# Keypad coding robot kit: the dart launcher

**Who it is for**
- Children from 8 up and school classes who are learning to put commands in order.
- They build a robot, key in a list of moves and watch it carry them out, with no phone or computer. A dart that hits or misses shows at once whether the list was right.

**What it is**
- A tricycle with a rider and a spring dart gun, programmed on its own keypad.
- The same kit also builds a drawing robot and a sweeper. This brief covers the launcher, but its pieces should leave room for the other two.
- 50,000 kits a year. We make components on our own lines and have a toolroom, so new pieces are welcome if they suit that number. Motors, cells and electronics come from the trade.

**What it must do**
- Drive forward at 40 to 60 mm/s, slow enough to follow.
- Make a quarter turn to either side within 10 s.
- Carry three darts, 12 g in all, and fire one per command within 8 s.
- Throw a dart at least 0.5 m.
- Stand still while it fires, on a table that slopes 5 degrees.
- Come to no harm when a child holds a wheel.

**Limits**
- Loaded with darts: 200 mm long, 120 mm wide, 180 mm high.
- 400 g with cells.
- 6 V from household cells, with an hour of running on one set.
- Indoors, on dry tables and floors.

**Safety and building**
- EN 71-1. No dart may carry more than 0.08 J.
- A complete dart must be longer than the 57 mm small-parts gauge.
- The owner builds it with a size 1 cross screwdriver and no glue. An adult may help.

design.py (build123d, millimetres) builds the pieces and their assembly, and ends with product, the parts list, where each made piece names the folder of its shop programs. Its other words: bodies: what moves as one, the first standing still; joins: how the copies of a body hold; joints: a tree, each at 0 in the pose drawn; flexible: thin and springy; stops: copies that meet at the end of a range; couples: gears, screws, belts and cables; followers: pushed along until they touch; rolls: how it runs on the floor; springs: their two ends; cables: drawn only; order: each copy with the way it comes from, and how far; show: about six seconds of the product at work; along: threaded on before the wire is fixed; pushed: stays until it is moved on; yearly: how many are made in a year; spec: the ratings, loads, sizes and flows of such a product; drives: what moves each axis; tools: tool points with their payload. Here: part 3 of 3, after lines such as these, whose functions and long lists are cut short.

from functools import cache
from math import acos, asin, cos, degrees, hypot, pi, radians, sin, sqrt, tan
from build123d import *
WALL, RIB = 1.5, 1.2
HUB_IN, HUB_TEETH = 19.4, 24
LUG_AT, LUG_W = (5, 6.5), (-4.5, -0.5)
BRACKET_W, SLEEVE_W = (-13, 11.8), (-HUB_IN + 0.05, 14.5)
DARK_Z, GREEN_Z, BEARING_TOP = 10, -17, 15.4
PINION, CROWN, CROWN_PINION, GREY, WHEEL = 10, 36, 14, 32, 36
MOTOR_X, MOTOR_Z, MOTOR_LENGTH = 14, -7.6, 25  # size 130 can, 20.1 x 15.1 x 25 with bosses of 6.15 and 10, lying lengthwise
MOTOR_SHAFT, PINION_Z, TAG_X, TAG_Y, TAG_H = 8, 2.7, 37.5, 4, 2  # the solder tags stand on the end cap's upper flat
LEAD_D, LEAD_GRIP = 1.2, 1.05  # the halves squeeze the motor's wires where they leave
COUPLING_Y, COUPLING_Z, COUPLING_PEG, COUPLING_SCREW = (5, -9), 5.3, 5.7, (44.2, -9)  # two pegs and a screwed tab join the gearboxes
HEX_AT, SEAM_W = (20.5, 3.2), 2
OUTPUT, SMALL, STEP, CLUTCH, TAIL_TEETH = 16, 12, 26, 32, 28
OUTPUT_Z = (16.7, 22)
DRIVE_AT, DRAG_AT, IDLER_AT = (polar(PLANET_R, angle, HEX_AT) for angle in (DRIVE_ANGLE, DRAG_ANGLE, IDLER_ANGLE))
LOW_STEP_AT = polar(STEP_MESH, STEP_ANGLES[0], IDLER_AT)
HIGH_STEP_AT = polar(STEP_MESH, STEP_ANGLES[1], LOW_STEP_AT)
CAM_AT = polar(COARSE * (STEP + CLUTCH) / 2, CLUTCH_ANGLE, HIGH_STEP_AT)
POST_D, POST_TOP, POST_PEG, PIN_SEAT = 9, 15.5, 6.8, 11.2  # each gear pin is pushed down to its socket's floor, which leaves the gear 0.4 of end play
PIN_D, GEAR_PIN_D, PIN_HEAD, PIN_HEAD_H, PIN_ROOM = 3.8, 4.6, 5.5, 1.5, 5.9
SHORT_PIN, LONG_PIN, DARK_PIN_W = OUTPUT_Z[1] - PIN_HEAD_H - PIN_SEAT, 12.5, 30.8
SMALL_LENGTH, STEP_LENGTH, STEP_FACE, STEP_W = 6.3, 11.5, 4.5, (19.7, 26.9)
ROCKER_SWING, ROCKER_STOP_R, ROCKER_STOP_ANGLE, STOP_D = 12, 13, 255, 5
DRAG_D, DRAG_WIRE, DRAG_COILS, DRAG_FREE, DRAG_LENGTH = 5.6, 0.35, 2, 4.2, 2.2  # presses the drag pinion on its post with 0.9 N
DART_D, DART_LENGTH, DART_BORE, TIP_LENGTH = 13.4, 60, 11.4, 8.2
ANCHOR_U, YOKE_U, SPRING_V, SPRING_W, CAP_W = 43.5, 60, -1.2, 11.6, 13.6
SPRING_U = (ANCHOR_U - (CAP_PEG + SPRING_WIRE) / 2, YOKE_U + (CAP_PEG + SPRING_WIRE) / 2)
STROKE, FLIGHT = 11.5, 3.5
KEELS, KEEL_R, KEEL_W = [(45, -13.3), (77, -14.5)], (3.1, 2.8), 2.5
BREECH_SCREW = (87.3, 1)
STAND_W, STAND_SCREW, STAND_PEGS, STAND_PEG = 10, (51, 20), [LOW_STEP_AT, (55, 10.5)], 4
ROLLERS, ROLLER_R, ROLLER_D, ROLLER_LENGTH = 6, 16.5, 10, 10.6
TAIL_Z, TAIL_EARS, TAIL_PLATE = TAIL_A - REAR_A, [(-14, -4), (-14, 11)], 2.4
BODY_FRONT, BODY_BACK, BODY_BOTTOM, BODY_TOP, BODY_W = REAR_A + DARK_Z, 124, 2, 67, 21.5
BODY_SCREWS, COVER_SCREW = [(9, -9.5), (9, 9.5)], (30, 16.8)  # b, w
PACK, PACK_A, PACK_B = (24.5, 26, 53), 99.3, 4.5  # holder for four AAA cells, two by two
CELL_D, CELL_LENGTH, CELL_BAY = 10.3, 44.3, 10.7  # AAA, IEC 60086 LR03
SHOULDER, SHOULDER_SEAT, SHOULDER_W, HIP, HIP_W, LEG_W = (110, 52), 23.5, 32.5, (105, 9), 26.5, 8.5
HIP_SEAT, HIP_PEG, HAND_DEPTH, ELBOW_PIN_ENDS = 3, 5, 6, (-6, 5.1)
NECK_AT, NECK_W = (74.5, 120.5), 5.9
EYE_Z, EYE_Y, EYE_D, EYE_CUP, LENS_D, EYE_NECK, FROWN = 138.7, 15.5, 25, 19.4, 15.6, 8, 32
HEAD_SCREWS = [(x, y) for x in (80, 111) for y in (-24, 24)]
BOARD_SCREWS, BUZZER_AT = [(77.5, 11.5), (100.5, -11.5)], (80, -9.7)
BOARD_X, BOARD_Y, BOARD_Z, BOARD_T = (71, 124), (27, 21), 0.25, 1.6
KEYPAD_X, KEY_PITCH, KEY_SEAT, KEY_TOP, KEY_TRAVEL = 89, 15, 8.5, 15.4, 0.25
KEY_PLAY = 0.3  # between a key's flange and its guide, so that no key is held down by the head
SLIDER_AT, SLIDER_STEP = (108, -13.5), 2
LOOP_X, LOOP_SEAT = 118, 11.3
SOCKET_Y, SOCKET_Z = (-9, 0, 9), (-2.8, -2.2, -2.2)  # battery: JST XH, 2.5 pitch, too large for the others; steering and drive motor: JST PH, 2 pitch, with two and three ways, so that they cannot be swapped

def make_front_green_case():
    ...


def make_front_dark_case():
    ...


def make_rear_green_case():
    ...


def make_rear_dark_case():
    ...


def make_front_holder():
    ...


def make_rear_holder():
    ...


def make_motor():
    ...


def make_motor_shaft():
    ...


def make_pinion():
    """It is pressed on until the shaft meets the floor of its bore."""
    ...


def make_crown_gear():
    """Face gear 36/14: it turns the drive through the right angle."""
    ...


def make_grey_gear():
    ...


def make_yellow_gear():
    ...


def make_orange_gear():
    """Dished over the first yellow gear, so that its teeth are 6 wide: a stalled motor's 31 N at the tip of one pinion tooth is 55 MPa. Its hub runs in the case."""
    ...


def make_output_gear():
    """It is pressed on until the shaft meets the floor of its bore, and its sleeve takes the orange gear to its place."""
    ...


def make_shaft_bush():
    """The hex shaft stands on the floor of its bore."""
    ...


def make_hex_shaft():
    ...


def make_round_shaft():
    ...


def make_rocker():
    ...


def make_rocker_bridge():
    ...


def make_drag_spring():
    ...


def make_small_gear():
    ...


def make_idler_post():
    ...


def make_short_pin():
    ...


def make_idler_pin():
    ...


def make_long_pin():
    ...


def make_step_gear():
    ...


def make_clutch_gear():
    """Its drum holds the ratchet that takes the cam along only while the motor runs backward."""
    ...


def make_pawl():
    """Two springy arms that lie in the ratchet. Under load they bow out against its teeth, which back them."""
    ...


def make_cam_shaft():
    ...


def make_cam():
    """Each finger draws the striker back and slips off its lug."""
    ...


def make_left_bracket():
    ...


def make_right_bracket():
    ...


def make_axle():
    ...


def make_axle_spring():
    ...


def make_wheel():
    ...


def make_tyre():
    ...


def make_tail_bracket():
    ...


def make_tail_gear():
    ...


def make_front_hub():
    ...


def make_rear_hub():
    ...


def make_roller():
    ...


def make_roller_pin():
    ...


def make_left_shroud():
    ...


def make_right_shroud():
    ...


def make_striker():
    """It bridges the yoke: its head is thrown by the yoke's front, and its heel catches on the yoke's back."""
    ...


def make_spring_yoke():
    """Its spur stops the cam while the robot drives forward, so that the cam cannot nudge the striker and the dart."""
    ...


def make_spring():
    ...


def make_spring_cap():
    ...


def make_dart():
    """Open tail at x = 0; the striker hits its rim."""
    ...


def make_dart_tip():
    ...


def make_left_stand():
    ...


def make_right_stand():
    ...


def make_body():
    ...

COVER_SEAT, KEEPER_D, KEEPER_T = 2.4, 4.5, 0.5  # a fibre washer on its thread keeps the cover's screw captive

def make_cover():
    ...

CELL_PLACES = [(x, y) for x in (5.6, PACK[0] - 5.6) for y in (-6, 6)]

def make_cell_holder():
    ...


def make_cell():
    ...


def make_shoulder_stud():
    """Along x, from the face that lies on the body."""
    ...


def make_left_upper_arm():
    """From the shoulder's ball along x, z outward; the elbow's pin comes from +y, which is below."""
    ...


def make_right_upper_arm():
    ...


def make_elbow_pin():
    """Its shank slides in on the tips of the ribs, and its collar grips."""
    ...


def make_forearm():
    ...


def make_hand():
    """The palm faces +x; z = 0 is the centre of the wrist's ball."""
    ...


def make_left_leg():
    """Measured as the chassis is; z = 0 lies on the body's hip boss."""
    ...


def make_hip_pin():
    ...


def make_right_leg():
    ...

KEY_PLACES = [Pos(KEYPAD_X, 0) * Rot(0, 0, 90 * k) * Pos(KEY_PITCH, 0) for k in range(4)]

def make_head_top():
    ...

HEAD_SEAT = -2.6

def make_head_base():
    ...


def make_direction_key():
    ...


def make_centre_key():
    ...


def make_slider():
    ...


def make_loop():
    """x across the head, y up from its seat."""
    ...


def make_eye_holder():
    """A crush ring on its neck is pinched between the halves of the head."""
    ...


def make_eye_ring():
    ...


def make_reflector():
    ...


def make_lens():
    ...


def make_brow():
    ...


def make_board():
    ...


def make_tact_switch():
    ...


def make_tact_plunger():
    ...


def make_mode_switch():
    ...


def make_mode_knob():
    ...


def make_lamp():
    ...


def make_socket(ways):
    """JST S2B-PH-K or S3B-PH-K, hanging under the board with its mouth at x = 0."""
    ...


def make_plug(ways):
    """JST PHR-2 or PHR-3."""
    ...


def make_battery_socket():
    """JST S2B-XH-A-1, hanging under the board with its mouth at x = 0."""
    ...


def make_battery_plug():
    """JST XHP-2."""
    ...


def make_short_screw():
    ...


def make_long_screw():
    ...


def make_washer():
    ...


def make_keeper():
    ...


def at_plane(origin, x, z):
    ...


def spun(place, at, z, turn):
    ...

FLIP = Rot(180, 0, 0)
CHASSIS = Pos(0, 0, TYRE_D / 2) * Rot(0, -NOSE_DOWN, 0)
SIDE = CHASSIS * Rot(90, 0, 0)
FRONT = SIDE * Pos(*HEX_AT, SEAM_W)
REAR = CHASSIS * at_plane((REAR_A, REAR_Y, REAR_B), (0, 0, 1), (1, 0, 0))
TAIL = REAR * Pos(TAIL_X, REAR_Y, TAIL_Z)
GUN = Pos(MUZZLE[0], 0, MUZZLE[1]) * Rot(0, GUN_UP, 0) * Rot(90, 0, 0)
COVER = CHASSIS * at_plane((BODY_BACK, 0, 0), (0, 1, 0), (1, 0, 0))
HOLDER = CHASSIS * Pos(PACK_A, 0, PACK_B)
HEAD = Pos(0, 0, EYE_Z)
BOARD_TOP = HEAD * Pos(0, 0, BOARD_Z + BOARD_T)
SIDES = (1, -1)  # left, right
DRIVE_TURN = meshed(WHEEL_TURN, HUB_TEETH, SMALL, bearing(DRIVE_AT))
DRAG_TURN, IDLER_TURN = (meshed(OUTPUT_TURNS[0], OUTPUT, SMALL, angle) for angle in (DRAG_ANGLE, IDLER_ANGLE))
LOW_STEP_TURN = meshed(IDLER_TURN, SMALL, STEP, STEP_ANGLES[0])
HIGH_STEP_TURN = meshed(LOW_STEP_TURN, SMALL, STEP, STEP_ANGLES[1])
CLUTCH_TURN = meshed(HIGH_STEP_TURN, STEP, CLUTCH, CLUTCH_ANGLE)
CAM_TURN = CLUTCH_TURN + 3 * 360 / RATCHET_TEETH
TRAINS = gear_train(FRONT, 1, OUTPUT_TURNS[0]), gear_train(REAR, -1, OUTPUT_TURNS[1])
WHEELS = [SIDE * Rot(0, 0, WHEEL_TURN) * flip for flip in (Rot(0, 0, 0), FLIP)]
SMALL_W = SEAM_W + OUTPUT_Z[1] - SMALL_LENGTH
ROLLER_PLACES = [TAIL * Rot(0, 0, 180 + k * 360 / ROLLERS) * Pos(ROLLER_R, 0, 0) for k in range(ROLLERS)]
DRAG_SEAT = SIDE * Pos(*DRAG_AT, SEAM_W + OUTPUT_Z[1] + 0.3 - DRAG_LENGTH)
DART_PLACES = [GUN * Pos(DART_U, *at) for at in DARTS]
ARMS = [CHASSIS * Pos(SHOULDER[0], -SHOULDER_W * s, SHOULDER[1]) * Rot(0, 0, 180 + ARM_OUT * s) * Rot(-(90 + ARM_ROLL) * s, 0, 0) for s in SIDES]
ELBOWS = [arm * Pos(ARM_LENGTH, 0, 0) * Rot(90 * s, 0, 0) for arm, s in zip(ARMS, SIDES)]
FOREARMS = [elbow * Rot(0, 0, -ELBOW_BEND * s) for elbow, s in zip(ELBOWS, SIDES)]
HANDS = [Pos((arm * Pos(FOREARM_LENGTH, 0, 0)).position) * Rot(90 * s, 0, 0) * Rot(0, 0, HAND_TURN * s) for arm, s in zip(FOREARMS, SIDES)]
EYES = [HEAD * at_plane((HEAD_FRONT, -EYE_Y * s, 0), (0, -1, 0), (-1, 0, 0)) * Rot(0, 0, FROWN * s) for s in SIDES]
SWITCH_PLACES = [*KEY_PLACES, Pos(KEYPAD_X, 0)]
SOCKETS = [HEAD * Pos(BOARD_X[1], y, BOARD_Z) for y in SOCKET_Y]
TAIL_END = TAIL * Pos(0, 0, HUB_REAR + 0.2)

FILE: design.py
if __name__ == "__main__":
    motor, motor_shaft, pinion, front_holder, rear_holder = make_motor(), make_motor_shaft(), make_pinion(), make_front_holder(), make_rear_holder()
    crown, grey, yellow, orange, output = make_crown_gear(), make_grey_gear(), make_yellow_gear(), make_orange_gear(), make_output_gear()
    hex_shaft, round_shaft, bush, screw, long_screw = make_hex_shaft(), make_round_shaft(), make_shaft_bush(), make_short_screw(), make_long_screw()
    small, step, long_pin, wheel, tyre = make_small_gear(), make_step_gear(), make_long_pin(), make_wheel(), make_tyre()
    roller, roller_pin, spring, cap, dart, tip, cell = make_roller(), make_roller_pin(), make_spring(), make_spring_cap(), make_dart(), make_dart_tip(), make_cell()
    hip_pin, stud, elbow_pin, forearm, hand = make_hip_pin(), make_shoulder_stud(), make_elbow_pin(), make_forearm(), make_hand()
    eye, ring, reflector, lens, brow, arrow = make_eye_holder(), make_eye_ring(), make_reflector(), make_lens(), make_brow(), make_direction_key()
    tact, plunger, lamp = make_tact_switch(), make_tact_plunger(), make_lamp()
    assembly = Compound(children=[
        FRONT * make_front_green_case(),  # Front green case-1
        FRONT * make_front_dark_case(),  # Front dark case-1
        REAR * make_rear_green_case(),  # Rear green case-1
        REAR * make_rear_dark_case(),  # Rear dark case-1
        *[t["motor"] * motor for t in TRAINS],  # Motor
        *[t["motor"] * motor_shaft for t in TRAINS],  # Motor shaft
        *[t["pinion"] * pinion for t in TRAINS],  # Pinion
        *[t["front holder"] * front_holder for t in TRAINS],  # Front holder
        *[t["rear holder"] * rear_holder for t in TRAINS],  # Rear holder
        *[t["crown"] * crown for t in TRAINS],  # Crown gear
        *[t["grey"] * grey for t in TRAINS],  # Grey gear
        *[t[which] * yellow for t in TRAINS for which in ("first", "second")],  # Yellow gear
        *[t["orange"] * orange for t in TRAINS],  # Orange gear
        *[t["output"] * output for t in TRAINS],  # Output gear
        *[t["hex"] * hex_shaft for t in TRAINS],  # Hex shaft
        *[t["round"] * round_shaft for t in TRAINS],  # Round shaft
        *[t["bush"] * bush for t in TRAINS],  # Shaft bush
        *[place * screw for t in TRAINS for place in t["screws"]],  # Case screw
        FRONT * Pos(*COUPLING_SCREW, GREEN_Z - WALL) * FLIP * screw,  # Coupling screw-1
        FRONT * make_rocker(),  # Rocker-1
        FRONT * make_rocker_bridge(),  # Rocker bridge-1
        *[spun(SIDE, at, w, turn) * small for at, w, turn in ((DRIVE_AT, SMALL_W, DRIVE_TURN), (DRAG_AT, SEAM_W + POST_TOP, DRAG_TURN), (IDLER_AT, SMALL_W, IDLER_TURN))],  # Small gear
        DRAG_SEAT * make_drag_spring(),  # Drag spring-1
        SIDE * Pos(*IDLER_AT, SEAM_W) * make_idler_post(),  # Idler post-1
        spun(SIDE, IDLER_AT, SEAM_W + OUTPUT_Z[1] - PIN_HEAD_H, -20) * make_idler_pin(),  # Green pin-1
        *[spun(SIDE, at, w, turn) * step for at, w, turn in zip((LOW_STEP_AT, HIGH_STEP_AT), STEP_W, (LOW_STEP_TURN, HIGH_STEP_TURN))],  # Step gear
        *[spun(SIDE, at, w + STEP_LENGTH - PIN_HEAD_H, -20) * long_pin for at, w in zip((LOW_STEP_AT, HIGH_STEP_AT), STEP_W)],  # Yellow pin
        spun(SIDE, CAM_AT, 0, CLUTCH_TURN) * make_clutch_gear(),  # Clutch gear-1
        spun(SIDE, CAM_AT, DARK_PIN_W, 0) * make_short_pin(),  # Dark pin-1
        spun(SIDE, CAM_AT, 0, CAM_TURN) * make_pawl(),  # Pawl-1
        spun(SIDE, CAM_AT, 0, CAM_TURN) * make_cam_shaft(),  # Cam shaft-1
        spun(SIDE, CAM_AT, 0, CAM_TURN) * make_cam(),  # Cam-1
        SIDE * make_left_bracket(),  # Left bracket-1
        SIDE * make_right_bracket(),  # Right bracket-1
        SIDE * Pos(*LUG_AT, LUG_W[0] - WALL) * FLIP * long_screw,  # Bracket screw-1
        WHEELS[0] * at_plane((0, 0, 0), (0, 0, 1), (0, -1, 0)) * make_axle(),  # Axle-1
        SIDE * Pos(0, 0, SLEEVE_W[1]) * make_axle_spring(),  # Axle spring-1
        *[place * wheel for place in WHEELS],  # Wheel
        *[place * tyre for place in WHEELS],  # Tyre
        REAR * make_tail_bracket(),  # Tail bracket-1
        *[REAR * Pos(*at, DARK_Z + TAIL_PLATE) * screw for at in TAIL_EARS],  # Tail screw
        TAIL * make_tail_gear(),  # Tail gear-1
        TAIL * make_front_hub(),  # Front hub-1
        TAIL * make_rear_hub(),  # Rear hub-1
        *[place * Rot(90, 0, 0) * roller for place in ROLLER_PLACES],  # Roller
        *[place * Rot(0, 0, 90) * roller_pin for place in ROLLER_PLACES],  # Roller pin
        TAIL_END * make_washer(),  # Tail washer-1
        TAIL_END * Pos(0, 0, 0.5) * screw,  # Tail screw-3
        GUN * make_left_shroud(),  # Left shroud-1
        GUN * make_right_shroud(),  # Right shroud-1
        GUN * Pos(*BREECH_SCREW, -1.8) * FLIP * screw,  # Gun screw-1
        GUN * make_striker(),  # Striker-1
        GUN * make_spring_yoke(),  # Spring yoke-1
        *[GUN * Pos(SPRING_U[0], SPRING_V, SPRING_W * s) * Rot(0, 90, 0) * Rot(0, 0, 90) * spring for s in SIDES],  # Spring
        *[GUN * Pos(u, SPRING_V, CAP_W * s) * Rot(90 - 90 * s, 0, 0) * cap for u in (ANCHOR_U, YOKE_U) for s in SIDES],  # Spring cap
        *[place * dart for place in DART_PLACES],  # Dart
        *[place * Pos(-DART_LENGTH, 0, 0) * Rot(0, -90, 0) * tip for place in DART_PLACES],  # Dart tip
        SIDE * make_left_stand(),  # Left stand-1
        SIDE * make_right_stand(),  # Right stand-1
        GUN * Pos(*KEELS[0], -KEEL_W - 1.8) * FLIP * long_screw,  # Keel screw-1
        SIDE * Pos(*STAND_SCREW, -1.8) * FLIP * screw,  # Gun screw-2
        SIDE * make_body(),  # Body-1
        *[SIDE * Pos(BODY_FRONT + WALL + 0.2, b, w) * Rot(0, 90, 0) * screw for b, w in BODY_SCREWS],  # Body screw
        HOLDER * make_cell_holder(),  # Cell holder-1
        *[HOLDER * Pos(x, y, PACK[2] / 2) * Rot(180 * (k in (1, 2)), 0, 0) * Pos(0, 0, -CELL_LENGTH / 2) * cell for k, (x, y) in enumerate(CELL_PLACES)],  # Cell
        COVER * make_cover(),  # Cover-1
        COVER * Pos(-COVER_SCREW[1], COVER_SCREW[0], COVER_SEAT) * screw,  # Body screw-3
        COVER * Pos(-COVER_SCREW[1], COVER_SCREW[0], 0) * make_keeper(),  # Keeper-1
        SIDE * Pos(0, 0, HIP_W) * make_left_leg(),  # Left leg-1
        SIDE * Pos(0, 0, -HIP_W) * make_right_leg(),  # Right leg-1
        *[SIDE * Pos(*HIP, (HIP_W + HIP_SEAT) * s) * Rot(90 - 90 * s, 0, 0) * hip_pin for s in SIDES],  # Hip pin
        *[CHASSIS * Pos(SHOULDER[0], -SHOULDER_SEAT * s, SHOULDER[1]) * Rot(0, 0, -90 * s) * stud for s in SIDES],  # Shoulder stud
        ARMS[0] * make_left_upper_arm(),  # Left upper arm-1
        ARMS[1] * make_right_upper_arm(),  # Right upper arm-1
        *[place * Rot(0, -90, 0) * elbow_pin for place in ELBOWS],  # Elbow pin
        *[place * forearm for place in FOREARMS],  # Forearm
        *[place * hand for place in HANDS],  # Hand
        HEAD * make_head_top(),  # Head top-1
        HEAD * make_head_base(),  # Head base-1
        *[HEAD * Pos(*at, HEAD_SEAT) * FLIP * long_screw for at in HEAD_SCREWS],  # Head screw
        *[HEAD * Pos(*at, BOARD_Z) * FLIP * screw for at in BOARD_SCREWS],  # Board screw
        Pos(NECK_AT[0], NECK_W + 2, NECK_AT[1]) * Rot(-90, 0, 0) * long_screw,  # Neck screw-1
        HEAD * Pos(0, 0, BOARD_Z) * make_board(),  # Board-1
        *[BOARD_TOP * place * tact for place in SWITCH_PLACES],  # Key switch
        *[BOARD_TOP * place * plunger for place in SWITCH_PLACES],  # Key plunger
        *[HEAD * place * arrow for place in KEY_PLACES],  # Direction key
        HEAD * Pos(KEYPAD_X, 0) * make_centre_key(),  # Centre key-1
        BOARD_TOP * Pos(*SLIDER_AT) * make_mode_switch(),  # Mode switch-1

        BOARD_TOP * Pos(*SLIDER_AT) * make_mode_knob(),  # Mode knob-1
        HEAD * Pos(*SLIDER_AT) * make_slider(),  # Slider-1
        HEAD * at_plane((LOOP_X, 0, LOOP_SEAT), (0, 1, 0), (1, 0, 0)) * make_loop(),  # Loop-1
        *[HEAD * at_plane((BOARD_X[0], -EYE_Y * s, 0), (0, -1, 0), (-1, 0, 0)) * lamp for s in SIDES],  # Lamp
        SOCKETS[0] * make_battery_socket(),  # Battery socket-1
        SOCKETS[0] * make_battery_plug(),  # Battery plug-1
        SOCKETS[1] * make_socket(2),  # Steering socket-1
        SOCKETS[1] * make_plug(2),  # Steering plug-1
        SOCKETS[2] * make_socket(3),  # Drive socket-1
        SOCKETS[2] * make_plug(3),  # Drive plug-1
        *[place * eye for place in EYES],  # Eye holder
        *[place * ring for place in EYES],  # Eye ring
        *[place * reflector for place in EYES],  # Reflector
        *[place * lens for place in EYES],  # Lens
        *[place * brow for place in EYES],  # Brow
    ])


def spot(place, x=0, y=0, z=0):
    return [round(v, 3) for v in (place * Pos(x, y, z)).position]


def way(place, x=0, y=0, z=1):
    return [round(v, 5) for v in ((place * Pos(x, y, z)).position - place.position).normalized()]


def copies(name, *numbers):
    return [f"{name}-{n}" for n in numbers]


def hinge(name, on, place, **more):
    return {"name": name, "type": "hinge", "on": on, "moves": name, "at": spot(place), "axis": way(place), **more}


def geared(follows, drive, ratio, follower, driver):
    return {"follows": follows, "drive": drive, "ratio": ratio, "between": [follower, driver]}


def put(names, place, direction, travel):
    return {"put": [names] if isinstance(names, str) else names, "from": way(place, *direction), "travel": travel}


def lead(colours, points, beside):
    """Two wires side by side through the points."""
    path = [Vector(p) for p in points]
    ways = [((path[min(k + 1, len(path) - 1)] - p).normalized() if k < len(path) - 1 else Vector()) + ((p - path[k - 1]).normalized() if k else Vector()) for k, p in enumerate(path)]
    return [{"d": LEAD_D, "finish": f"{colour} plastic", "through": [["frame", list(p + Vector(gap) * 0.7 * s), list(w.normalized())] for p, w, gap in zip(path, ways, beside)]} for colour, s in zip(colours, SIDES)]


GREEN, DARK, YELLOW, BLUE, GREY_PLASTIC, WHITE = (f"{colour} plastic" for colour in ("#a2cf3c", "#434548", "#f8c713", "#1d70c8", "#85878b", "#f0f0ea"))
ACETAL = "acetal (POM)"
MOULDED = {
    ("ABS", GREEN): ["Front green case", "Rear green case", "Rocker", "Idler post", "Step gear", "Front hub", "Dart", "Cover", "Left leg", "Right leg", "Hip pin", "Shoulder stud", "Left upper arm", "Right upper arm",
                     "Hand", "Head base", "Direction key", "Centre key", "Slider", "Eye holder", "Brow"],
    ("ABS", DARK): ["Front dark case", "Rear dark case", "Front holder", "Rear holder", "Shaft bush", "Clutch gear", "Left bracket", "Right bracket", "Axle", "Wheel", "Body", "Head top", "Loop"],
    ("ABS", YELLOW): ["Rocker bridge", "Spring yoke", "Cam shaft", "Tail bracket", "Tail gear", "Rear hub", "Roller pin", "Left shroud", "Right shroud", "Spring cap", "Left stand", "Right stand", "Elbow pin",
                      "Forearm", "Reflector"],
    (ACETAL, WHITE): ["Pinion", "Crown gear", "Pawl"],
    (ACETAL, GREY_PLASTIC): ["Grey gear", "Output gear", "Cam"],
    (ACETAL, DARK): ["Striker"],
    (ACETAL, YELLOW): ["Yellow gear", "Small gear"],
    (ACETAL, "#f07c1a plastic"): ["Orange gear"],
    ("TPE", BLUE): ["Tyre", "Roller", "Dart tip", "Eye ring"],
    ("PS", "clear amber"): ["Lens"],
}
MOTOR, TACT, MODE = "DC motor 130 with suppression capacitor, 6 V 1.2 W, 10000 rpm, 1 mN m", "tact switch 6 x 6 x 4.3, 1.6 N", "slide switch SP3T SS-13D07, 0.5 A"
TO_HEX = CROWN / PINION * GREY / CROWN_PINION * (WHEEL / PINION) ** 3  # 384 : 1
RATIOS = {"front axle": TO_HEX * HUB_TEETH / OUTPUT, "roller wheel": TO_HEX * TAIL_TEETH / OUTPUT}
MOTOR_RPM, MOTOR_TORQUE, EFFICIENCY = 10000, (0.001, 0.0016), 0.45  # running free; N m, loaded and stalled on the 4.9 V that cells, fuse, diode and bridge leave
BOXES, LIMBS, KEYS = ("drive", "steer"), ("left", "right"), ("back key", "right key", "forward key", "left key", "centre key")
KEY_CAPS = [*copies("Direction key", 1, 2, 3, 4), "Centre key-1"]
X, Y, Z, NX, NY, NZ, FLOOR = (1, 0, 0), (0, 1, 0), (0, 0, 1), (-1, 0, 0), (0, -1, 0), (0, 0, -1), Pos(0, 0, 0)

bodies = {"frame": ["Front green case-1"], "front axle": ["Axle-1", *copies("Wheel", 1, 2), *copies("Tyre", 1, 2)], "rocker": ["Rocker-1", "Rocker bridge-1"],
          "drive pinion": ["Small gear-1"], "drag pinion": ["Small gear-2"], "idler": ["Small gear-3"], "low step gear": ["Step gear-1"], "high step gear": ["Step gear-2"],
          "clutch gear": ["Clutch gear-1"], "cam": ["Cam shaft-1", "Cam-1", "Pawl-1", "Dark pin-1"], "yoke": ["Spring yoke-1", *copies("Spring cap", 3, 4)], "striker": ["Striker-1"],
          "roller wheel": ["Tail gear-1", "Front hub-1", "Rear hub-1", *copies("Roller pin", *range(1, ROLLERS + 1))], "mode": ["Mode knob-1", "Slider-1"]}
joints = [hinge("front axle", "frame", SIDE), hinge("roller wheel", "frame", TAIL),
          hinge("rocker", "frame", FRONT * Pos(0, 0, 13), range=[-ROCKER_SWING, 0], holds_by="load"),
          *[hinge(name, on, SIDE * Pos(*at, w)) for name, on, at, w in (
              ("drive pinion", "rocker", DRIVE_AT, 20), ("drag pinion", "rocker", DRAG_AT, 20), ("idler", "frame", IDLER_AT, 20), ("low step gear", "frame", LOW_STEP_AT, 24),
              ("high step gear", "frame", HIGH_STEP_AT, 31), ("cam", "frame", CAM_AT, 0), ("clutch gear", "frame", CAM_AT, 28))],
          {"name": "yoke", "type": "slide", "on": "frame", "moves": "yoke", "at": spot(GUN, YOKE_U, SPRING_V), "axis": way(GUN, *X), "range": [0, STROKE]},
          {"name": "striker", "type": "slide", "on": "yoke", "moves": "striker", "at": spot(GUN, YOKE_U, SPRING_V), "axis": way(GUN, *NX), "range": [0, FLIGHT], "after": {"dart 1": 90}},
          {"name": "mode", "type": "slide", "on": "frame", "moves": "mode", "at": spot(BOARD_TOP, *SLIDER_AT, 3), "axis": [0, 1, 0], "range": [-SLIDER_STEP, SLIDER_STEP], "holds_by": ["Mode switch-1", "Mode knob-1"]}]
couples = [geared("drive pinion", "front axle", -HUB_TEETH / SMALL, "Small gear-1", "Wheel-1"), geared("drive hex", "drive pinion", -SMALL / OUTPUT, "Output gear-1", "Small gear-1"),
           geared("drag pinion", "drive hex", -OUTPUT / SMALL, "Small gear-2", "Output gear-1"), geared("idler", "drive hex", -OUTPUT / SMALL, "Small gear-3", "Output gear-1"),
           geared("low step gear", "idler", -SMALL / STEP, "Step gear-1", "Small gear-3"), geared("high step gear", "low step gear", -SMALL / STEP, "Step gear-2", "Step gear-1"),
           geared("clutch gear", "high step gear", -STEP / CLUTCH, "Clutch gear-1", "Step gear-2"), geared("steer hex", "roller wheel", -TAIL_TEETH / OUTPUT, "Output gear-2", "Tail gear-1")]
stops = [*[{"joint": "rocker", "at": at, "between": ["Rocker-1", "Front dark case-1"]} for at in (-ROCKER_SWING, 0)],
         *[{"joint": "yoke", "at": at, "between": ["Spring yoke-1", "Left shroud-1"]} for at in (0, STROKE)],
         *[{"joint": "striker", "at": at, "between": ["Striker-1", "Spring yoke-1"]} for at in (0, FLIGHT)],
         *[{"joint": "mode", "at": SLIDER_STEP * s, "between": ["Mode knob-1", "Mode switch-1"]} for s in SIDES]]
pressed = [("Rocker bridge-1", "Rocker-1"), ("Idler post-1", "Front dark case-1"), ("Green pin-1", "Idler post-1"), ("Green pin-1", "Front dark case-1"), ("Dark pin-1", "Cam shaft-1"), ("Cam-1", "Cam shaft-1"), ("Pawl-1", "Cam shaft-1"),
           ("Rear green case-1", "Front dark case-1"), ("Tail gear-1", "Front hub-1"), ("Rear hub-1", "Front hub-1"), ("Right shroud-1", "Left shroud-1"), ("Left stand-1", "Front dark case-1"),
           ("Right stand-1", "Front green case-1"), ("Left stand-1", "Left shroud-1"), ("Right stand-1", "Right shroud-1"), ("Spring cap-1", "Left shroud-1"), ("Spring cap-2", "Right shroud-1"),
           ("Spring cap-3", "Spring yoke-1"), ("Spring cap-4", "Spring yoke-1"), ("Slider-1", "Mode knob-1"), ("Keeper-1", "Body screw-3"),
           *[(f"{lead_to} plug-1", f"{lead_to} socket-1") for lead_to in ("Battery", "Steering", "Drive")]]
soldered = [*copies("Key switch", 1, 2, 3, 4, 5), "Mode switch-1", *copies("Lamp", 1, 2), "Battery socket-1", "Steering socket-1", "Drive socket-1"]
gearbox_steps, limb_steps, eye_steps = [], [], []

for n, (box, train, name) in enumerate(zip(BOXES, TRAINS, ("Front", "Rear")), 1):
    case, first, second = train["case"], f"Yellow gear-{2 * n - 1}", f"Yellow gear-{2 * n}"
    bodies |= {f"{box} motor": [f"Motor shaft-{n}", f"Pinion-{n}"], f"{box} crown": [f"Crown gear-{n}"], f"{box} grey": [f"Grey gear-{n}"], f"{box} first": [first], f"{box} second": [second],
               f"{box} hex": [f"Hex shaft-{n}", f"Orange gear-{n}", f"Output gear-{n}", f"Shaft bush-{n}"]}
    joints += [hinge(f"{box} hex", "frame", case * Pos(0, 0, DARK_Z)), *[hinge(f"{box} {gear}", "frame", train[gear] * Pos(0, 0, 3)) for gear in ("second", "first", "grey", "crown")],
               hinge(f"{box} motor", "frame", train["motor"] * FLIP)]
    couples += [geared(f"{box} second", f"{box} hex", -WHEEL / PINION, second, f"Orange gear-{n}"), geared(f"{box} first", f"{box} second", -WHEEL / PINION, first, second),
                geared(f"{box} grey", f"{box} first", -WHEEL / PINION, f"Grey gear-{n}", first), geared(f"{box} crown", f"{box} grey", -GREY / CROWN_PINION, f"Crown gear-{n}", f"Grey gear-{n}"),
                geared(f"{box} motor", f"{box} crown", CROWN / PINION, f"Pinion-{n}", f"Crown gear-{n}")]
    pressed += [(f"Pinion-{n}", f"Motor shaft-{n}"), *[(f"{piece}-{n}", f"Hex shaft-{n}") for piece in ("Orange gear", "Output gear", "Shaft bush")]]
    gearbox_steps += [
        {"group": f"{box} motor", "steps": [{"put": [f"Motor-{n}", f"Motor shaft-{n}"]}, put(f"Front holder-{n}", case, NX, 14), put(f"Rear holder-{n}", case, X, 8), put(f"Pinion-{n}", case, NX, 10)]},
        {"group": f"{box} shaft", "steps": [{"put": [f"Hex shaft-{n}"]}, put(f"Shaft bush-{n}", case, NZ, 6)]},
        {"group": f"{box} gearbox", "steps": [
            {"put": [f"{name} green case-1"]}, put(f"@{box} shaft", case, Z, 25), put(f"Round shaft-{n}", case, Z, 25), put(f"Crown gear-{n}", case, Z, 40), put(f"@{box} motor", case, Z, 25),
            *[put(gear, case, Z, 35) for gear in (f"Grey gear-{n}", first, second, f"Orange gear-{n}", f"{name} dark case-1")], put(copies("Case screw", 3 * n - 2, 3 * n - 1, 3 * n), case, NZ, 25)]}]

for n, (limb, s) in enumerate(zip(LIMBS, SIDES), 1):
    arm, leg, eye = f"{limb.title()} upper arm-1", f"{limb.title()} leg-1", EYES[n - 1]
    bodies |= {f"{limb} shoulder": [arm, f"Elbow pin-{n}"], f"{limb} elbow": [f"Forearm-{n}"], f"{limb} wrist": [f"Hand-{n}"], f"{limb} hip": [leg],
               f"{limb} eye": [f"{piece}-{n}" for piece in ("Eye holder", "Eye ring", "Reflector", "Lens", "Brow")]}
    joints += [hinge(f"{limb} shoulder", "frame", ARMS[n - 1], type="ball", range={"tilt": [-10, 10], "lean": sorted([-8 * s, 2 * s]), "turn": sorted([40 * s, -26 * s])}, holds_by=[arm, f"Shoulder stud-{n}"]),
               hinge(f"{limb} elbow", f"{limb} shoulder", ELBOWS[n - 1], range=sorted([-8 * s, 23 * s]), after={f"{limb} shoulder.turn": -16 * s}, holds_by=[f"Forearm-{n}", f"Elbow pin-{n}"]),
               hinge(f"{limb} wrist", f"{limb} elbow", HANDS[n - 1], type="ball", range={"tilt": [-8, 8], "lean": [-8, 8], "turn": [-180, 180]}, holds_by=[f"Hand-{n}", f"Forearm-{n}"]),
               hinge(f"{limb} hip", "frame", SIDE * Pos(*HIP, (HIP_W + 3) * s), range=[-18 if s > 0 else -65, 223], holds_by=[leg, f"Hip pin-{n}"]),
               hinge(f"{limb} eye", "frame", eye, range=sorted([10 * s, -292 * s]), holds_by=[f"Eye holder-{n}", "Head top-1"])]
    stops.append({"joint": f"{limb} elbow", "at": 23 * s, "between": [f"Forearm-{n}", arm]})
    pressed += [(f"Tyre-{n}", f"Wheel-{n}"), (f"Yellow pin-{n}", "Left stand-1"), (f"Shoulder stud-{n}", "Body-1"), (f"Hip pin-{n}", "Body-1"), (f"Elbow pin-{n}", arm),
                (f"Eye ring-{n}", f"Eye holder-{n}"), (f"Lens-{n}", f"Eye holder-{n}"), (f"Brow-{n}", f"Eye ring-{n}")]
    limb_steps += [{"group": f"{limb} arm", "steps": [{"put": [arm]}, put(f"Forearm-{n}", ARMS[n - 1], X, 15), put(f"Elbow pin-{n}", ELBOWS[n - 1], NZ, 15), put(f"Hand-{n}", HANDS[n - 1], NZ, 8)]},
                   put([f"Shoulder stud-{n}", leg], SIDE, (0, 0, s), 15), put(f"Hip pin-{n}", SIDE, (0, 0, s), 16), put(f"@{limb} arm", ARMS[n - 1], Z, 25)]
    eye_steps += [{"group": f"{limb} eye", "steps": [{"put": [f"Eye holder-{n}"]}, *[put(f"{piece}-{n}", eye, Z, 12) for piece in ("Reflector", "Lens", "Eye ring")], put(f"Brow-{n}", eye, Y, 8)]}]

for n, place in enumerate(ROLLER_PLACES, 1):
    bodies[f"roller {n}"] = [f"Roller-{n}"]
    joints.append(hinge(f"roller {n}", "roller wheel", place * Rot(90, 0, 0)))

for n, place in enumerate(DART_PLACES, 1):
    bodies[f"dart {n}"] = [f"Dart-{n}", f"Dart tip-{n}"]
    joints.append({"name": f"dart {n}", "type": "slide", "on": "frame", "moves": f"dart {n}", "at": spot(place, -20), "axis": way(GUN, *NX), "range": [0, 90], "comes_out": True})
    stops.append({"joint": f"dart {n}", "at": 0, "between": [f"Dart-{n}", "Left shroud-1"]})

for n, (name, cap, place) in enumerate(zip(KEYS, KEY_CAPS, SWITCH_PLACES), 1):
    bodies[name] = [cap, f"Key plunger-{n}"]
    joints.append({"name": name, "type": "slide", "on": "frame", "moves": name, "at": spot(HEAD * place, z=10), "axis": [0, 0, -1], "range": [-KEY_PLAY, KEY_TRAVEL], "holds_by": [f"Key switch-{n}", f"Key plunger-{n}"]})
    stops += [{"joint": name, "at": -KEY_PLAY, "between": [cap, "Head top-1"]}, {"joint": name, "at": KEY_TRAVEL, "between": [f"Key plunger-{n}", f"Key switch-{n}"]}]

order = [
    *gearbox_steps,
    {"group": "rocker", "steps": [{"put": ["Rocker-1"]}, put(copies("Small gear", 1, 2), SIDE, Z, 10), put("Drag spring-1", SIDE, Z, 5)]},
    *[{"group": f"wheel {n}", "steps": [{"put": [f"Wheel-{n}"]}, put(f"Tyre-{n}", WHEELS[n - 1], NZ, 18)]} for n in (1, 2)],
    *[{"group": f"roller {n}", "steps": [{"put": [f"Roller-{n}"]}, put(f"Roller pin-{n}", place, Y, 16)]} for n, place in enumerate(ROLLER_PLACES, 1)],
    {"group": "roller wheel", "steps": [{"put": ["Front hub-1"]}, put([f"@roller {n}" for n in range(1, ROLLERS + 1)], TAIL, Z, 12), put("Rear hub-1", TAIL, Z, 12), put("Tail gear-1", TAIL, NZ, 10)]},
    {"group": "gun", "steps": [{"put": ["Left shroud-1"]}, put("Spring yoke-1", GUN, NZ, 35), put("Striker-1", GUN, NZ, 35), put("Right shroud-1", GUN, NZ, 25), put("Gun screw-1", GUN, NZ, 18),
                               put("Spring-1", GUN, Z, 10), put("Spring-2", GUN, NZ, 10), put(copies("Spring cap", 1, 3), GUN, Z, 8), put(copies("Spring cap", 2, 4), GUN, NZ, 8)]},
    {"group": "stand", "steps": [{"put": ["Left stand-1"]}, put("Cam shaft-1", SIDE, Z, 40), put("Cam-1", SIDE, NZ, 18), put("Pawl-1", SIDE, Z, 8), put("Clutch gear-1", SIDE, Z, 10), put("Dark pin-1", SIDE, Z, 18)]},
    *[{"group": f"dart {n}", "steps": [{"put": [f"Dart-{n}"]}, put(f"Dart tip-{n}", GUN, NX, 10)]} for n in (1, 2, 3)],
    {"group": "cells", "steps": [{"put": ["Cell holder-1"]}, put(copies("Cell", 1, 2), HOLDER, NX, 14), put(copies("Cell", 3, 4), HOLDER, X, 14)]},
    {"group": "cover", "steps": [{"put": ["Cover-1"]}, put("Body screw-3", CHASSIS, X, 14), put("Keeper-1", CHASSIS, NX, 9)]},
    *eye_steps,
    {"group": "board", "steps": [{"put": ["Board-1"]}, *[put([f"Key switch-{n}", f"Key plunger-{n}"], FLOOR, Z, 8) for n in range(1, 6)], put(["Mode switch-1", "Mode knob-1"], FLOOR, Z, 8),
                                 put([*copies("Lamp", 1, 2), "Battery socket-1", "Steering socket-1", "Drive socket-1"], FLOOR, NZ, 8)]},
    {"group": "head", "steps": [{"put": ["Head top-1"]}, put(KEY_CAPS, FLOOR, NZ, 20), put("@board", FLOOR, NZ, 20), put(copies("Board screw", 1, 2), FLOOR, NZ, 14),
                                *[{"put": [f"@{limb} eye"], "path": [[0, 0, -20]]} for limb in LIMBS], put("Head base-1", FLOOR, NZ, 20), put(copies("Head screw", 1, 2, 3, 4), FLOOR, NZ, 25),
                                put(["Slider-1", "Loop-1"], FLOOR, Z, 10)]},
    {"put": ["@drive gearbox"]}, put("@rocker", SIDE, Z, 16), put("Idler post-1", SIDE, Z, 16), put("Small gear-3", SIDE, Z, 12), put("Output gear-1", SIDE, Z, 18),
    put("Green pin-1", SIDE, Z, 14), put("Rocker bridge-1", SIDE, Z, 15),
    put("@stand", SIDE, Z, 35), put("@gun", SIDE, NZ, 35), put("Right stand-1", SIDE, NZ, 25), put(["Keel screw-1", "Gun screw-2"], SIDE, NZ, 25),
    put("Step gear-1", SIDE, Z, 15), put("Yellow pin-1", SIDE, Z, 20), put("Step gear-2", SIDE, Z, 15), put("Yellow pin-2", SIDE, Z, 20),
    put("Left bracket-1", SIDE, NX, 20), put("Right bracket-1", SIDE, NX, 20), put("Bracket screw-1", SIDE, NZ, 22), put("Axle-1", SIDE, NZ, 60), put("Axle spring-1", SIDE, Z, 20), put("@wheel 1", SIDE, Z, 20), put("@wheel 2", SIDE, NZ, 20),
    put("@steer gearbox", REAR, Z, 12), put("Coupling screw-1", SIDE, NZ, 12), put("Tail bracket-1", REAR, Z, 20), put(copies("Tail screw", 1, 2), REAR, Z, 12), put("Output gear-2", REAR, Z, 18), put("@roller wheel", REAR, Z, 30),
    put("Tail washer-1", REAR, Z, 5), put("Tail screw-3", REAR, Z, 12),
    put("Body-1", CHASSIS, X, 30), put(copies("Body screw", 1, 2), CHASSIS, X, 38), put("@cells", CHASSIS, X, 30),
    {"put": ["@cover"], "turn": {"at": spot(COVER, BODY_W - 0.3), "axis": way(COVER, *Y), "angle": 9}, "path": [list(Vector(way(COVER, *NX)) * 1.5), list(Vector(way(COVER)) * 20)]},
    put("@head", FLOOR, Z, 20), put("Neck screw-1", FLOOR, Y, 16), put(["Battery plug-1", "Steering plug-1", "Drive plug-1"], FLOOR, X, 10),
    *limb_steps,
    *[put(f"@dart {n}", GUN, NX, 60) for n in (1, 2, 3)],
]

# Rails and loads:
# 6 V from four AAA cells, fused in their holder: red and black lead to socket J1, through a 0.5 A resettable fuse, the mode switch (its position 0 cuts both drives) and a diode against reversed cells to the rail VM.
# VM, 5.6 V under load and 6.3 V with fresh cells, clamped at 7.5 V: the TB6612 double H-bridge, 1.2 A a bridge. Bridge A feeds the drive motor through the outer ways of J3, bridge B the steering motor through J2, each by a blue and black lead, 0.15 A running and 0.4 A stalled.
# Each bridge returns through a 0.22 ohm shunt. The controller reads both, and ends a move whose motor has drawn over 0.35 A for a tenth of a second.
# 5 V, 40 mA, from an AP2204 regulator (input to 24 V): the logic of the TB6612 and the ATtiny1616, with the five keys, the mode input, the buzzer and the two lamps on its pins.
chassis, head = (lambda *p: spot(CHASSIS, *p)), (lambda *p: spot(HEAD, *p))
up, across, along = way(CHASSIS), [0, 1, 0], way(CHASSIS, *X)
plug = lambda n, out=0: head(BOARD_X[1] + 2 + out, SOCKET_Y[n], SOCKET_Z[n])
tags = lambda case: [spot(case, TAG_X, 0, MOTOR_Z + 7.55 + TAG_H), spot(case, TAG_X + 1, -0.5, 3.8)]
fan = lambda side: [Vector(side) * TAG_Y / 0.7, Vector(side) * 3]  # the wires part toward the two tags
cables = [
    *lead(("red", "black"), [chassis(PACK_A + PACK[0], -10, 55.5), chassis(129, -13.5, 56.8), chassis(139, -16, 53.5), head(127, -16, -17), head(135, -13, -7), plug(0, 5), plug(0)], [across] * 7),
    *lead(("blue", "black"), [*tags(REAR), spot(REAR, 42, -0.5, 2.8), spot(REAR, 45.5, -0.5, LEAD_GRIP / 2), spot(REAR, 49, -0.5, LEAD_GRIP / 2), chassis(86.5, 6, 29), chassis(89, 17, 32), chassis(99, 23.5, 33), chassis(120, 23.5, 36),
                              chassis(132, 22.5, 42), head(130, 6, -20), head(135.5, 1, -8), plug(1, 5.5), plug(1)], fan(across) + [across] * 3 + [along] + [up] * 4 + [across] * 4),
    *lead(("blue", "black"), [*tags(FRONT), spot(FRONT, 41.5, -1.5, 3), spot(FRONT, 43, 5, 0.8), spot(FRONT, 43, 10, LEAD_GRIP / 2), spot(FRONT, 43, 13.5, LEAD_GRIP / 2), chassis(64, -1, 24), chassis(71, 2, 27), chassis(85, 10, 25), chassis(91, 19, 26.5), chassis(99, 24, 29.5),
                              chassis(121, 24, 32), chassis(137, 21, 39), head(130, 13, -22), head(135.5, 10, -8), plug(2, 5.5), plug(2)], fan(up) + [up] + [along] * 4 + [up] * 6 + [across] * 3 + [Vector(across) * 2 / 0.7]),
]

product = {
    "name": "Keypad coding robot, dart launcher build",
    "yearly": 50000,
    "pieces": {
        **{name: {"folder": name.lower().replace(" ", "_"), "material": material, "finish": finish} for (material, finish), names in MOULDED.items() for name in names},
        **{name: {"folder": folder, "material": "ABS", "finish": finish} for name, folder, finish in (("Green pin", "idler_pin", GREEN), ("Dark pin", "short_pin", DARK), ("Yellow pin", "long_pin", YELLOW))},
        "Pawl": {"folder": "pawl", "material": ACETAL, "finish": WHITE, "flexible": True},  # its arms are 1.5 thick
        "Shoulder stud": {"folder": "shoulder_stud", "material": "ABS", "finish": GREEN, "flexible": True},  # only the halves of its slit ball spring, on necks 1.25 thick; the rest is stiff
        "Hex shaft": {"folder": "hex_shaft", "material": "steel C45", "finish": "nickel"},
        "Round shaft": {"folder": "round_shaft", "material": "free-cutting steel 11SMnPb30", "finish": "nickel"},
        **{name: {"folder": name.lower().replace(" ", "_"), "material": "stainless steel 304", "finish": "stainless steel"} for name in ("Spring", "Drag spring", "Axle spring")},
        "Board": {"folder": "board", "material": "FR4", "finish": "green"},
        **{f"{place} screw": {"bought": "TAPPING 2.3x8"} for place in ("Case", "Coupling", "Tail", "Gun", "Body", "Board")},
        **{f"{place} screw": {"bought": "TAPPING 2.3x12"} for place in ("Bracket", "Keel", "Head", "Neck")},
        "Tail washer": {"bought": "ISO7089 M3"},
        "Keeper": {"bought": "screw-retaining washer for a 2.3 screw, 4.5 x 0.5", "finish": "black plastic", "material": "fibre", "grams": 0.01},
        "Motor": {"bought": MOTOR, "finish": "zinc steel", "material": "steel", "grams": 16},
        "Motor shaft": {"bought": MOTOR, "finish": "steel", "material": "steel", "grams": 1},
        "Cell": {"bought": "CELL AAA", "grams": 11.5},
        "Cell holder": {"bought": "battery holder 4 x AAA, 6 V, with spring contacts, 0.75 A resettable fuse and lead", "finish": "black plastic", "material": "PP", "grams": 9},
        "Key switch": {"bought": TACT, "finish": "black plastic", "grams": 0.2},
        "Key plunger": {"bought": TACT, "finish": "black plastic", "grams": 0.05},
        "Mode switch": {"bought": MODE, "finish": "zinc steel", "grams": 0.6},
        "Mode knob": {"bought": MODE, "finish": "black plastic", "grams": 0.1},
        "Lamp": {"bought": "LED 3", "finish": "amber plastic"},
        "Battery socket": {"bought": "JST S2B-XH-A-1 socket, 3 A", "finish": WHITE, "material": "PA6", "grams": 0.3},
        "Battery plug": {"bought": "JST XHP-2 plug, 3 A", "finish": WHITE, "material": "PA6", "grams": 0.2},
        "Steering socket": {"bought": "JST S2B-PH-K socket, 2 A", "finish": WHITE, "material": "PA6", "grams": 0.2},
        "Steering plug": {"bought": "JST PHR-2 plug, 2 A", "finish": WHITE, "material": "PA6", "grams": 0.1},
        "Drive socket": {"bought": "JST S3B-PH-K socket, 2 A", "finish": WHITE, "material": "PA6", "grams": 0.3},
        "Drive plug": {"bought": "JST PHR-3 plug, 2 A", "finish": WHITE, "material": "PA6", "grams": 0.15},
    },
    "bodies": bodies,
    "joins": [*[[a, b, "press"] for a, b in pressed], *[[part, "Board-1", "solder"] for part in soldered], ["Loop-1", "Head top-1", "snap"],
              *[[wheel, "Axle-1", "snap"] for wheel in copies("Wheel", 1, 2)], *[[f"Dart tip-{n}", f"Dart-{n}", "snap"] for n in (1, 2, 3)], *[[cell, "Cell holder-1", "snap"] for cell in copies("Cell", 1, 2, 3, 4)]],
    "joints": joints,
    "stops": stops,
    "couples": couples,
    "followers": [{"joint": "cam", "between": ["Pawl-1", "Clutch gear-1"], "pushed": True}, {"joint": "yoke", "between": ["Striker-1", "Cam-1"], "toward": -1}],
    "springs": [*[{"copy": f"Spring-{n}", "from": ["frame", spot(GUN, SPRING_U[0], SPRING_V, SPRING_W * s)], "to": ["yoke", spot(GUN, SPRING_U[1], SPRING_V, SPRING_W * s)]} for n, s in enumerate(SIDES, 1)],
                {"copy": "Drag spring-1", "from": ["drag pinion", spot(DRAG_SEAT)], "to": ["rocker", spot(DRAG_SEAT, z=DRAG_LENGTH)]},
                {"copy": "Axle spring-1", "from": ["frame", spot(SIDE, z=SLEEVE_W[1])], "to": ["front axle", spot(SIDE, z=HUB_IN)]}],
    "rolls": {"along": [-1, 0, 0], "wheels": [["front axle", "Tyre-1"], ["front axle", "Tyre-2"], ["roller 1", "Roller-1"]]},  # whichever roller is lowest carries the tail
    "drives": [{"joint": joint, "by": [f"Motor-{n}", f"Motor shaft-{n}"], "rated": round(MOTOR_TORQUE[0] * ratio * EFFICIENCY, 2), "peak": round(MOTOR_TORQUE[1] * ratio * EFFICIENCY, 2), "speed": round(6 * MOTOR_RPM / ratio)}
               for n, (joint, ratio) in enumerate(RATIOS.items(), 1)],
    "tools": [{"on": "Left shroud-1", "at": spot(GUN), "payload_kg": 0.012}],
    "cables": cables,
    "order": order,
    "show": [{"light": True, "seconds": 0.2}, *[{"move": {key: at}, "seconds": 0.12} for key in ("forward key", "left key", "back key", "centre key") for at in (KEY_TRAVEL, 0)],
             {"move": {"roll": 115}, "seconds": 1.5}, {"move": {"roller wheel": 240}, "seconds": 1},
             {"move": {"roll": -120}, "seconds": 2, "steady": True}, {"move": {"striker": FLIGHT, "dart 1": FLIGHT - 0.25}, "seconds": 0.1, "steady": True}, {"move": {"dart 1": 90}, "seconds": 0.3}],
    "spec": {"size": [178, 102, 152], "grams": 335, "volts": 6, "watts": 2.5},
}
